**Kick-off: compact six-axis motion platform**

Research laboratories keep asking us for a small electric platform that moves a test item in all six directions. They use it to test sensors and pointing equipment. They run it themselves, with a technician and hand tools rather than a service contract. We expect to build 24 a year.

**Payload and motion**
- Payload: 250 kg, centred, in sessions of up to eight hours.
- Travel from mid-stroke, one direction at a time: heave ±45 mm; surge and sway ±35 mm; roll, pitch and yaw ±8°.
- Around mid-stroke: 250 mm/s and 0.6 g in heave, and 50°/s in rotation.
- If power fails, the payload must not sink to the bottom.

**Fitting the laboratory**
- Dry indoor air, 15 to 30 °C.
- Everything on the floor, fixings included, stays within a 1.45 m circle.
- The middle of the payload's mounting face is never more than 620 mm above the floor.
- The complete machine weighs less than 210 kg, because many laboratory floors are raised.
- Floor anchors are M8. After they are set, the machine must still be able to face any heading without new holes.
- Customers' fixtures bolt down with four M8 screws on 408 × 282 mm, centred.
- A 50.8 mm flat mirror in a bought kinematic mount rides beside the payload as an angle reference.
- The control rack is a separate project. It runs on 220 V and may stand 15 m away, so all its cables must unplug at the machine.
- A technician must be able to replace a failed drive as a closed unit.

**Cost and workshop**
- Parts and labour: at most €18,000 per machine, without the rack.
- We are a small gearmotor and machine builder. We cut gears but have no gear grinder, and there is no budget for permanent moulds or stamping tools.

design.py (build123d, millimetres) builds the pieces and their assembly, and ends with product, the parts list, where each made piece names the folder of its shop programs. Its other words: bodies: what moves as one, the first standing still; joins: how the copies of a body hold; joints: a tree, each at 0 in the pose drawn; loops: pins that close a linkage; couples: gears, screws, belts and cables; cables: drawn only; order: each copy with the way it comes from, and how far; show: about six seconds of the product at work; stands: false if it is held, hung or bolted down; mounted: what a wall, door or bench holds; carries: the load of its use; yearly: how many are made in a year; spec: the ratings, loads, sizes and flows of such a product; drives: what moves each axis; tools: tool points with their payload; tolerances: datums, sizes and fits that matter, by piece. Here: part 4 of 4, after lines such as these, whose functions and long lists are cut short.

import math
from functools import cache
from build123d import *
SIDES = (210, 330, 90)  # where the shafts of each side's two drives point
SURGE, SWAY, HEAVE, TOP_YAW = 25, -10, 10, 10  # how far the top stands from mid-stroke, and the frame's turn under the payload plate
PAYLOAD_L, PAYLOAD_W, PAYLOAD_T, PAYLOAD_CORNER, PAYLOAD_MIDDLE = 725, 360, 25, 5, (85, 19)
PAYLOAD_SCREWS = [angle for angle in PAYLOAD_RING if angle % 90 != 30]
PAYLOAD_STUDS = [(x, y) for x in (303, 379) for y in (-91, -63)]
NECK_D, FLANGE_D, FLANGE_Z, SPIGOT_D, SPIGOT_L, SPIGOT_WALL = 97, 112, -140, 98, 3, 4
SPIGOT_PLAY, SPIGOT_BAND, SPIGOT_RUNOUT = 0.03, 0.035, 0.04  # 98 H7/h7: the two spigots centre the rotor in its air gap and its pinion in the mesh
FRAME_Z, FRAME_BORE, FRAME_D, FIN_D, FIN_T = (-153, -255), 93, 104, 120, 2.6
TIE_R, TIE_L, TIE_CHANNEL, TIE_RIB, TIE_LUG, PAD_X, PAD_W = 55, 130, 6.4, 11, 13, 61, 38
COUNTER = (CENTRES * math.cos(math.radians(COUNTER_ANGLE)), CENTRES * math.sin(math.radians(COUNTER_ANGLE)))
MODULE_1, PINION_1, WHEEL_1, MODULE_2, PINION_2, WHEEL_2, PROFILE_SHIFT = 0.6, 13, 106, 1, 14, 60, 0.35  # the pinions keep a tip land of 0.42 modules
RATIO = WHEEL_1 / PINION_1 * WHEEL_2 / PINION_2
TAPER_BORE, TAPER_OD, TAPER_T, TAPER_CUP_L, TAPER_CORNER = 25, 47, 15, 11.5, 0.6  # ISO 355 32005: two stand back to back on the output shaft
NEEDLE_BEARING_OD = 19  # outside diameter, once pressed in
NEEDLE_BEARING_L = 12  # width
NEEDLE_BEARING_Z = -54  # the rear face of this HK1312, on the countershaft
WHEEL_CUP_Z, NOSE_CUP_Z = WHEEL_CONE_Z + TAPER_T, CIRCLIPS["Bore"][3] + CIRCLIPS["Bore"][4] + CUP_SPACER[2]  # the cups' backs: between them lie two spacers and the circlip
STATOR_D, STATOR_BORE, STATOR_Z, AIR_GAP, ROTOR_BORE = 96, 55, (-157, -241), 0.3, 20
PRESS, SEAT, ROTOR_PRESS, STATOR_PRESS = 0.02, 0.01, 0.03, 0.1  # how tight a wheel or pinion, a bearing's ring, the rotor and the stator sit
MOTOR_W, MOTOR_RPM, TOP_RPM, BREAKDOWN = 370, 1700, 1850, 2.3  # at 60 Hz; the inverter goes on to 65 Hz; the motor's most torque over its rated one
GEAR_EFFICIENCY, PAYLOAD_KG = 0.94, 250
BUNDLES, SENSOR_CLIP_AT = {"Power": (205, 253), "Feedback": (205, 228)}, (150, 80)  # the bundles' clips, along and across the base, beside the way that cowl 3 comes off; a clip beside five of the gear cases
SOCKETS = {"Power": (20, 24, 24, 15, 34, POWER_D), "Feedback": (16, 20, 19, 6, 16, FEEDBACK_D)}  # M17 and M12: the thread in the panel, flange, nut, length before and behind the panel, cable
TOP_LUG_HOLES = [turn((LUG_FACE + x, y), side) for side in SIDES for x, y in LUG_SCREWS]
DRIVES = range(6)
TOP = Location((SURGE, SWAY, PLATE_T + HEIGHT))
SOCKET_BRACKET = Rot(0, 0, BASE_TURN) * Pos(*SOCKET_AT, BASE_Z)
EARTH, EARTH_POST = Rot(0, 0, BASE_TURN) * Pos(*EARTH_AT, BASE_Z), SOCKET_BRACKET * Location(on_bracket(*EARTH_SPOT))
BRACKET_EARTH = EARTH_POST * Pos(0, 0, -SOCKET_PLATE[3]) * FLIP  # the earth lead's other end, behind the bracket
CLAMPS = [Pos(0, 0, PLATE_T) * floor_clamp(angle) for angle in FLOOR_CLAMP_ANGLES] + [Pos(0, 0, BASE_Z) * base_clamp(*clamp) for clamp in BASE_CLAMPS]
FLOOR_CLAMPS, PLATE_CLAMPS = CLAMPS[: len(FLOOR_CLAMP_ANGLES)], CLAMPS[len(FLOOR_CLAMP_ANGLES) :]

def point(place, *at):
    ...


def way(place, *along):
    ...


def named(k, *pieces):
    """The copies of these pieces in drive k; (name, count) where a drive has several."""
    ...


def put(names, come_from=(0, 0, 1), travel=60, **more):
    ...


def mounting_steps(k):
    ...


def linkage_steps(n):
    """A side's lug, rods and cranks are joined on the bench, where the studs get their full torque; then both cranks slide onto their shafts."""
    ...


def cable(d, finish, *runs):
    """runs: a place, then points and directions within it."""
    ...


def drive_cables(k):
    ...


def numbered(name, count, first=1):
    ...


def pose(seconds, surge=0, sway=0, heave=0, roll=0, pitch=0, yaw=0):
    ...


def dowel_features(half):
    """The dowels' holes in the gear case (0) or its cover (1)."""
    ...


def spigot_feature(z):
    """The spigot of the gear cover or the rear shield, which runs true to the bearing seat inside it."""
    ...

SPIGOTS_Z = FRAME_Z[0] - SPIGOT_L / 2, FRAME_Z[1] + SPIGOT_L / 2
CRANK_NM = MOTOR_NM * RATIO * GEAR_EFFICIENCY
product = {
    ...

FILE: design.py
    "couples": [couple for k in DRIVES for couple in (
        {"follows": f"countershaft {k + 1}", "drive": f"crank {k + 1}", "ratio": -WHEEL_2 / PINION_2, "between": named(k, "Countershaft", "Output wheel")},
        {"follows": f"rotor {k + 1}", "drive": f"countershaft {k + 1}", "ratio": -WHEEL_1 / PINION_1, "between": named(k, "Motor pinion", "First wheel")})],
    # From mid-stroke the top heaves 50 mm, and rolls, pitches and yaws 10 degrees each way; 53 rpm gives 310 mm/s and 62 degrees a second.
    # That takes the lower cranks from -50 to 83 degrees and the upper ones from -103 to -4; a rod that is half a turn off adds up to 3, and 8 more are left before the trip.
    # With 250 kg a crank needs 43 N m at most within that travel, and its brake holds 140. For 0.75 g of heave a motor gives 4.5 N m of its 4.8, over half of it to its own rotor.
    # The output shaft's preloaded taper bearings have no play and stand 36 mm apart where their lines of force meet the axis; at 43 N m the shaft tilts 2 minutes of arc, which helix relief and crowning take up.
    # With face load, the flanks bear 1030 MPa at 43 N m, 1170 at the rated 68 (16MnCr5 lasts at 1500 ground, at 1275 as hobbed) and 2360 at the peak of 157 (2400 for short times).
    # At that peak the countershaft bends with 240 MPa, its needle bearing takes 3.2 kN (static rating 7.9), its ball bearing 1.6 kN and 1 kN of thrust (3.1),
    # and a ball stud 380 MPa in its neck and 66 N m on a seat that lifts at 120.
    # The cranks have no guard and no stop: one that overruns its trip can turn right round.
    "drives": [{"joint": f"crank {k + 1}", "by": named(k, "Stator core", "Cage rotor"), "rated": round(CRANK_NM), "peak": round(BREAKDOWN * CRANK_NM), "speed": round(6 * TOP_RPM / RATIO), "brake": True} for k in DRIVES],
    "tools": [{"on": "Payload plate-1", "at": point(TOP, 0, 0, PAYLOAD_T), "payload_kg": PAYLOAD_KG}],
    # Supply: the rack takes 220 V AC through its breaker. Its six inverters give 3 x 220 V, 1.9 A rated and 5 A at peak, where they limit it; each has a braking resistor of 200 W.
    # From each power socket a red 7 mm cable (4 x 0.75 and 4 x 0.25 mm2, screened) reaches a terminal box: three phases, earth, the brake's pair and the protector's pair take eight of the nine pins.
    # Each brake has its own fused output, 24 V, 0.83 A, in series with its inverter's relay: it lifts only once that motor is magnetised and holds the load, and closes when the inverter trips.
    # In the stop loop lie the stop button, the six protectors, the six inverters' fault contacts and the servo board's watchdog, which opens on a broken wiper, a following error of 5 degrees,
    # a crank at the end of its range or the top at its limit sideways. The loop drops the inverters' contactor and the 24 V rail together, so that all brakes close.
    # The servo board limits its commands to CRANK_TRAVEL, so that an overshoot on a full stroke stays short of the trip.
    # After a trip, a hold-to-run key switch on the rack bridges only the watchdog's travel limits, and the cranks creep back toward mid-stroke.
    # The servo board's 10 V, 6 mA rail feeds each potentiometer through its feedback socket; a black 4 mm cable (3 x 0.14 mm2, screened) brings the wiper back to its input.
    # Each fan runs on its rotor. Each earth core ends on a screw in its motor's frame, and the screens in glands and sockets. A 6 mm2 lead joins the base's stud to the bracket's earth pin,
    # onto which the rack's own earth lead latches. A cable's cores are drawn as one, and the ties on the bundles are left out
    "cables": [*[run for k in DRIVES for run in drive_cables(k)],
               cable(3.8, "green rubber", (EARTH, ((17, 0, 2.75), (1, 0, 0)), ((38, 3, 30), (0, 0, 1))), (BRACKET_EARTH, ((42, 0, 20), (-0.3, 0, -1)), ((17, 0, 2.75), (-1, 0, 0))))],
    # The lugs are propped until the top frame is on. A drive's cables are laid as it is fitted; it comes off with them, closed, once its two sockets' nuts are undone.
    "order": [
        put(["Floor plate-1"]),
        put(numbered("Heel washer", len(FLOOR_CLAMPS))),
        {"group": "base plate", "steps": [put(["Base plate-1"]), put(numbered("Post", 3)), put(numbered("Post screw", 3), (0, 0, -1))]},
        put(["@base plate"]),
        put(numbered("Packing", len(PLATE_CLAMPS))),
        put(numbered("Clamp washer", len(CLAMPS))),
        put([*numbered("Floor washer", len(FLOOR_CLAMPS)), *numbered("Seat washer", len(PLATE_CLAMPS))]),
        put([*numbered("Floor screw", len(FLOOR_CLAMPS)), *numbered("Clamp screw", len(PLATE_CLAMPS))]),
        put(["Socket bracket-1"]),
        put(numbered("Socket bracket screw", 2), travel=80),
        put(["Earth terminal-1"]),
        put(["Earth stud washer-1"]),
        put(["Earth stud-1"]),
        *[put([name], way(EARTH_POST, 0, 0, 1), 25) for name in ("Earth stud washer-3", "Earth pin-1")],
        *[put([name], way(BRACKET_EARTH, 0, 0, 1), 25) for name in ("Earth terminal-2", "Earth stud washer-2", "Earth nut-1")],
        *[step for k in DRIVES[::2] for step in mounting_steps(k)],
        *[put([f"Sensor clip-{n}", f"Sensor clip liner-{n}"], travel=160) for n in (1, 2)],
        put(numbered("Clip screw", 2, 3), travel=160),
        put(["Tier plate-1"]),
        put([*numbered("Post screw", 3, 4), *numbered("Cable bush", 3)]),
        *[put([f"Sensor clip-{n}", f"Sensor clip liner-{n}"]) for n in (3, 4, 5)],
        put(numbered("Clip screw", 3, 5)),
        *[step for k in DRIVES[1::2] for step in mounting_steps(k)],
        {"put": [copy for name in SOCKETS for copy in numbered(f"{name} socket", len(DRIVES))], "path": [[30 * v for v in way(SOCKET_BRACKET, -1, 0, 0)], [0, 0, 100]]},
        put([copy for name in SOCKETS for copy in numbered(f"{name} socket nut", len(DRIVES))], way(SOCKET_BRACKET, 1, 0, 0), 25),
        *[put([f"{name} clip-1", f"{name} clip liner-1"]) for name in BUNDLES],
        put(numbered("Clip screw", 2)),
        *[step for n in range(len(SIDES)) for step in linkage_steps(n)],
        put(["Top frame-1"]),
        put(numbered("Lug screw", len(TOP_LUG_HOLES))),
        {"group": "payload plate", "steps": [
            put(["Payload plate-1"]), put(["Mirror bracket-1"]), put(numbered("Bracket screw", 2), (0, 0, -1)), put(numbered("Stop screw", len(PAYLOAD_STUDS))),
            put(["Mirror mount-1"], travel=90), put(["Mount screw-1"], (-1, 0, 0)), put(["Mirror-1"], (0, -1, 0))]},
        put(["@payload plate"]),
        put(numbered("Payload screw", len(PAYLOAD_SCREWS))),
    ],
    "show": [
        pose(0.5, heave=50), pose(0.7, heave=-50), pose(0.6, roll=10), pose(0.7, roll=-10), pose(0.6, pitch=10), pose(0.7, pitch=-10), pose(0.5, yaw=10), pose(0.5, yaw=-10),
        pose(0.4, surge=-40), pose(0.4, sway=40), pose(0.4, surge=40), pose(0.4, sway=-40), pose(0.3, SURGE, SWAY, HEAVE),
    ],
    "carries": [{"on": ["Payload plate-1"], "newtons": round(9.81 * PAYLOAD_KG)}],
    "stands": False,
    "mounted": ["Floor plate-1", *numbered("Heel washer", len(FLOOR_CLAMPS)), *numbered("Floor screw", len(FLOOR_CLAMPS))],
    "tolerances": {
        "Gear case": {"features": [*dowel_features(0), {"at": [*COUNTER, NEEDLE_BEARING_Z + NEEDLE_BEARING_L / 2], "d": NEEDLE_BEARING_OD - PRESS, "size": [-0.021, 0]},  # 19 R7, for the needle cup
                                   *[{"at": [0, 0, z], "d": TAPER_OD - PRESS, "size": [-0.013, 0.012]} for z in (NOSE_CUP_Z + TAPER_CUP_L / 2, WHEEL_CUP_Z - TAPER_CUP_L / 2)]]},  # 47 N7, for the taper cups
        "Gear cover": {"features": [*dowel_features(1), spigot_feature(SPIGOTS_Z[0])]},
        "Rear shield": {"features": [spigot_feature(SPIGOTS_Z[1])]},
        "Motor frame": {"datums": [[PAD_X - 1, 0, FRAME_Z[0]], [0, (STATOR_D - STATOR_PRESS) / 2, sum(STATOR_Z) / 2]],
                        "features": [{"at": [0, 0, sum(STATOR_Z) / 2], "d": STATOR_D - STATOR_PRESS, "size": "H7"},
                                     *[{"at": [0, 0, z], "d": SPIGOT_D, "size": "H7", "position": SPIGOT_RUNOUT} for z in SPIGOTS_Z]]},
    },
    "spec": {
        "grams": 170000,
        "volts": 220,
        "watts": 6 * MOTOR_W,
    },
}
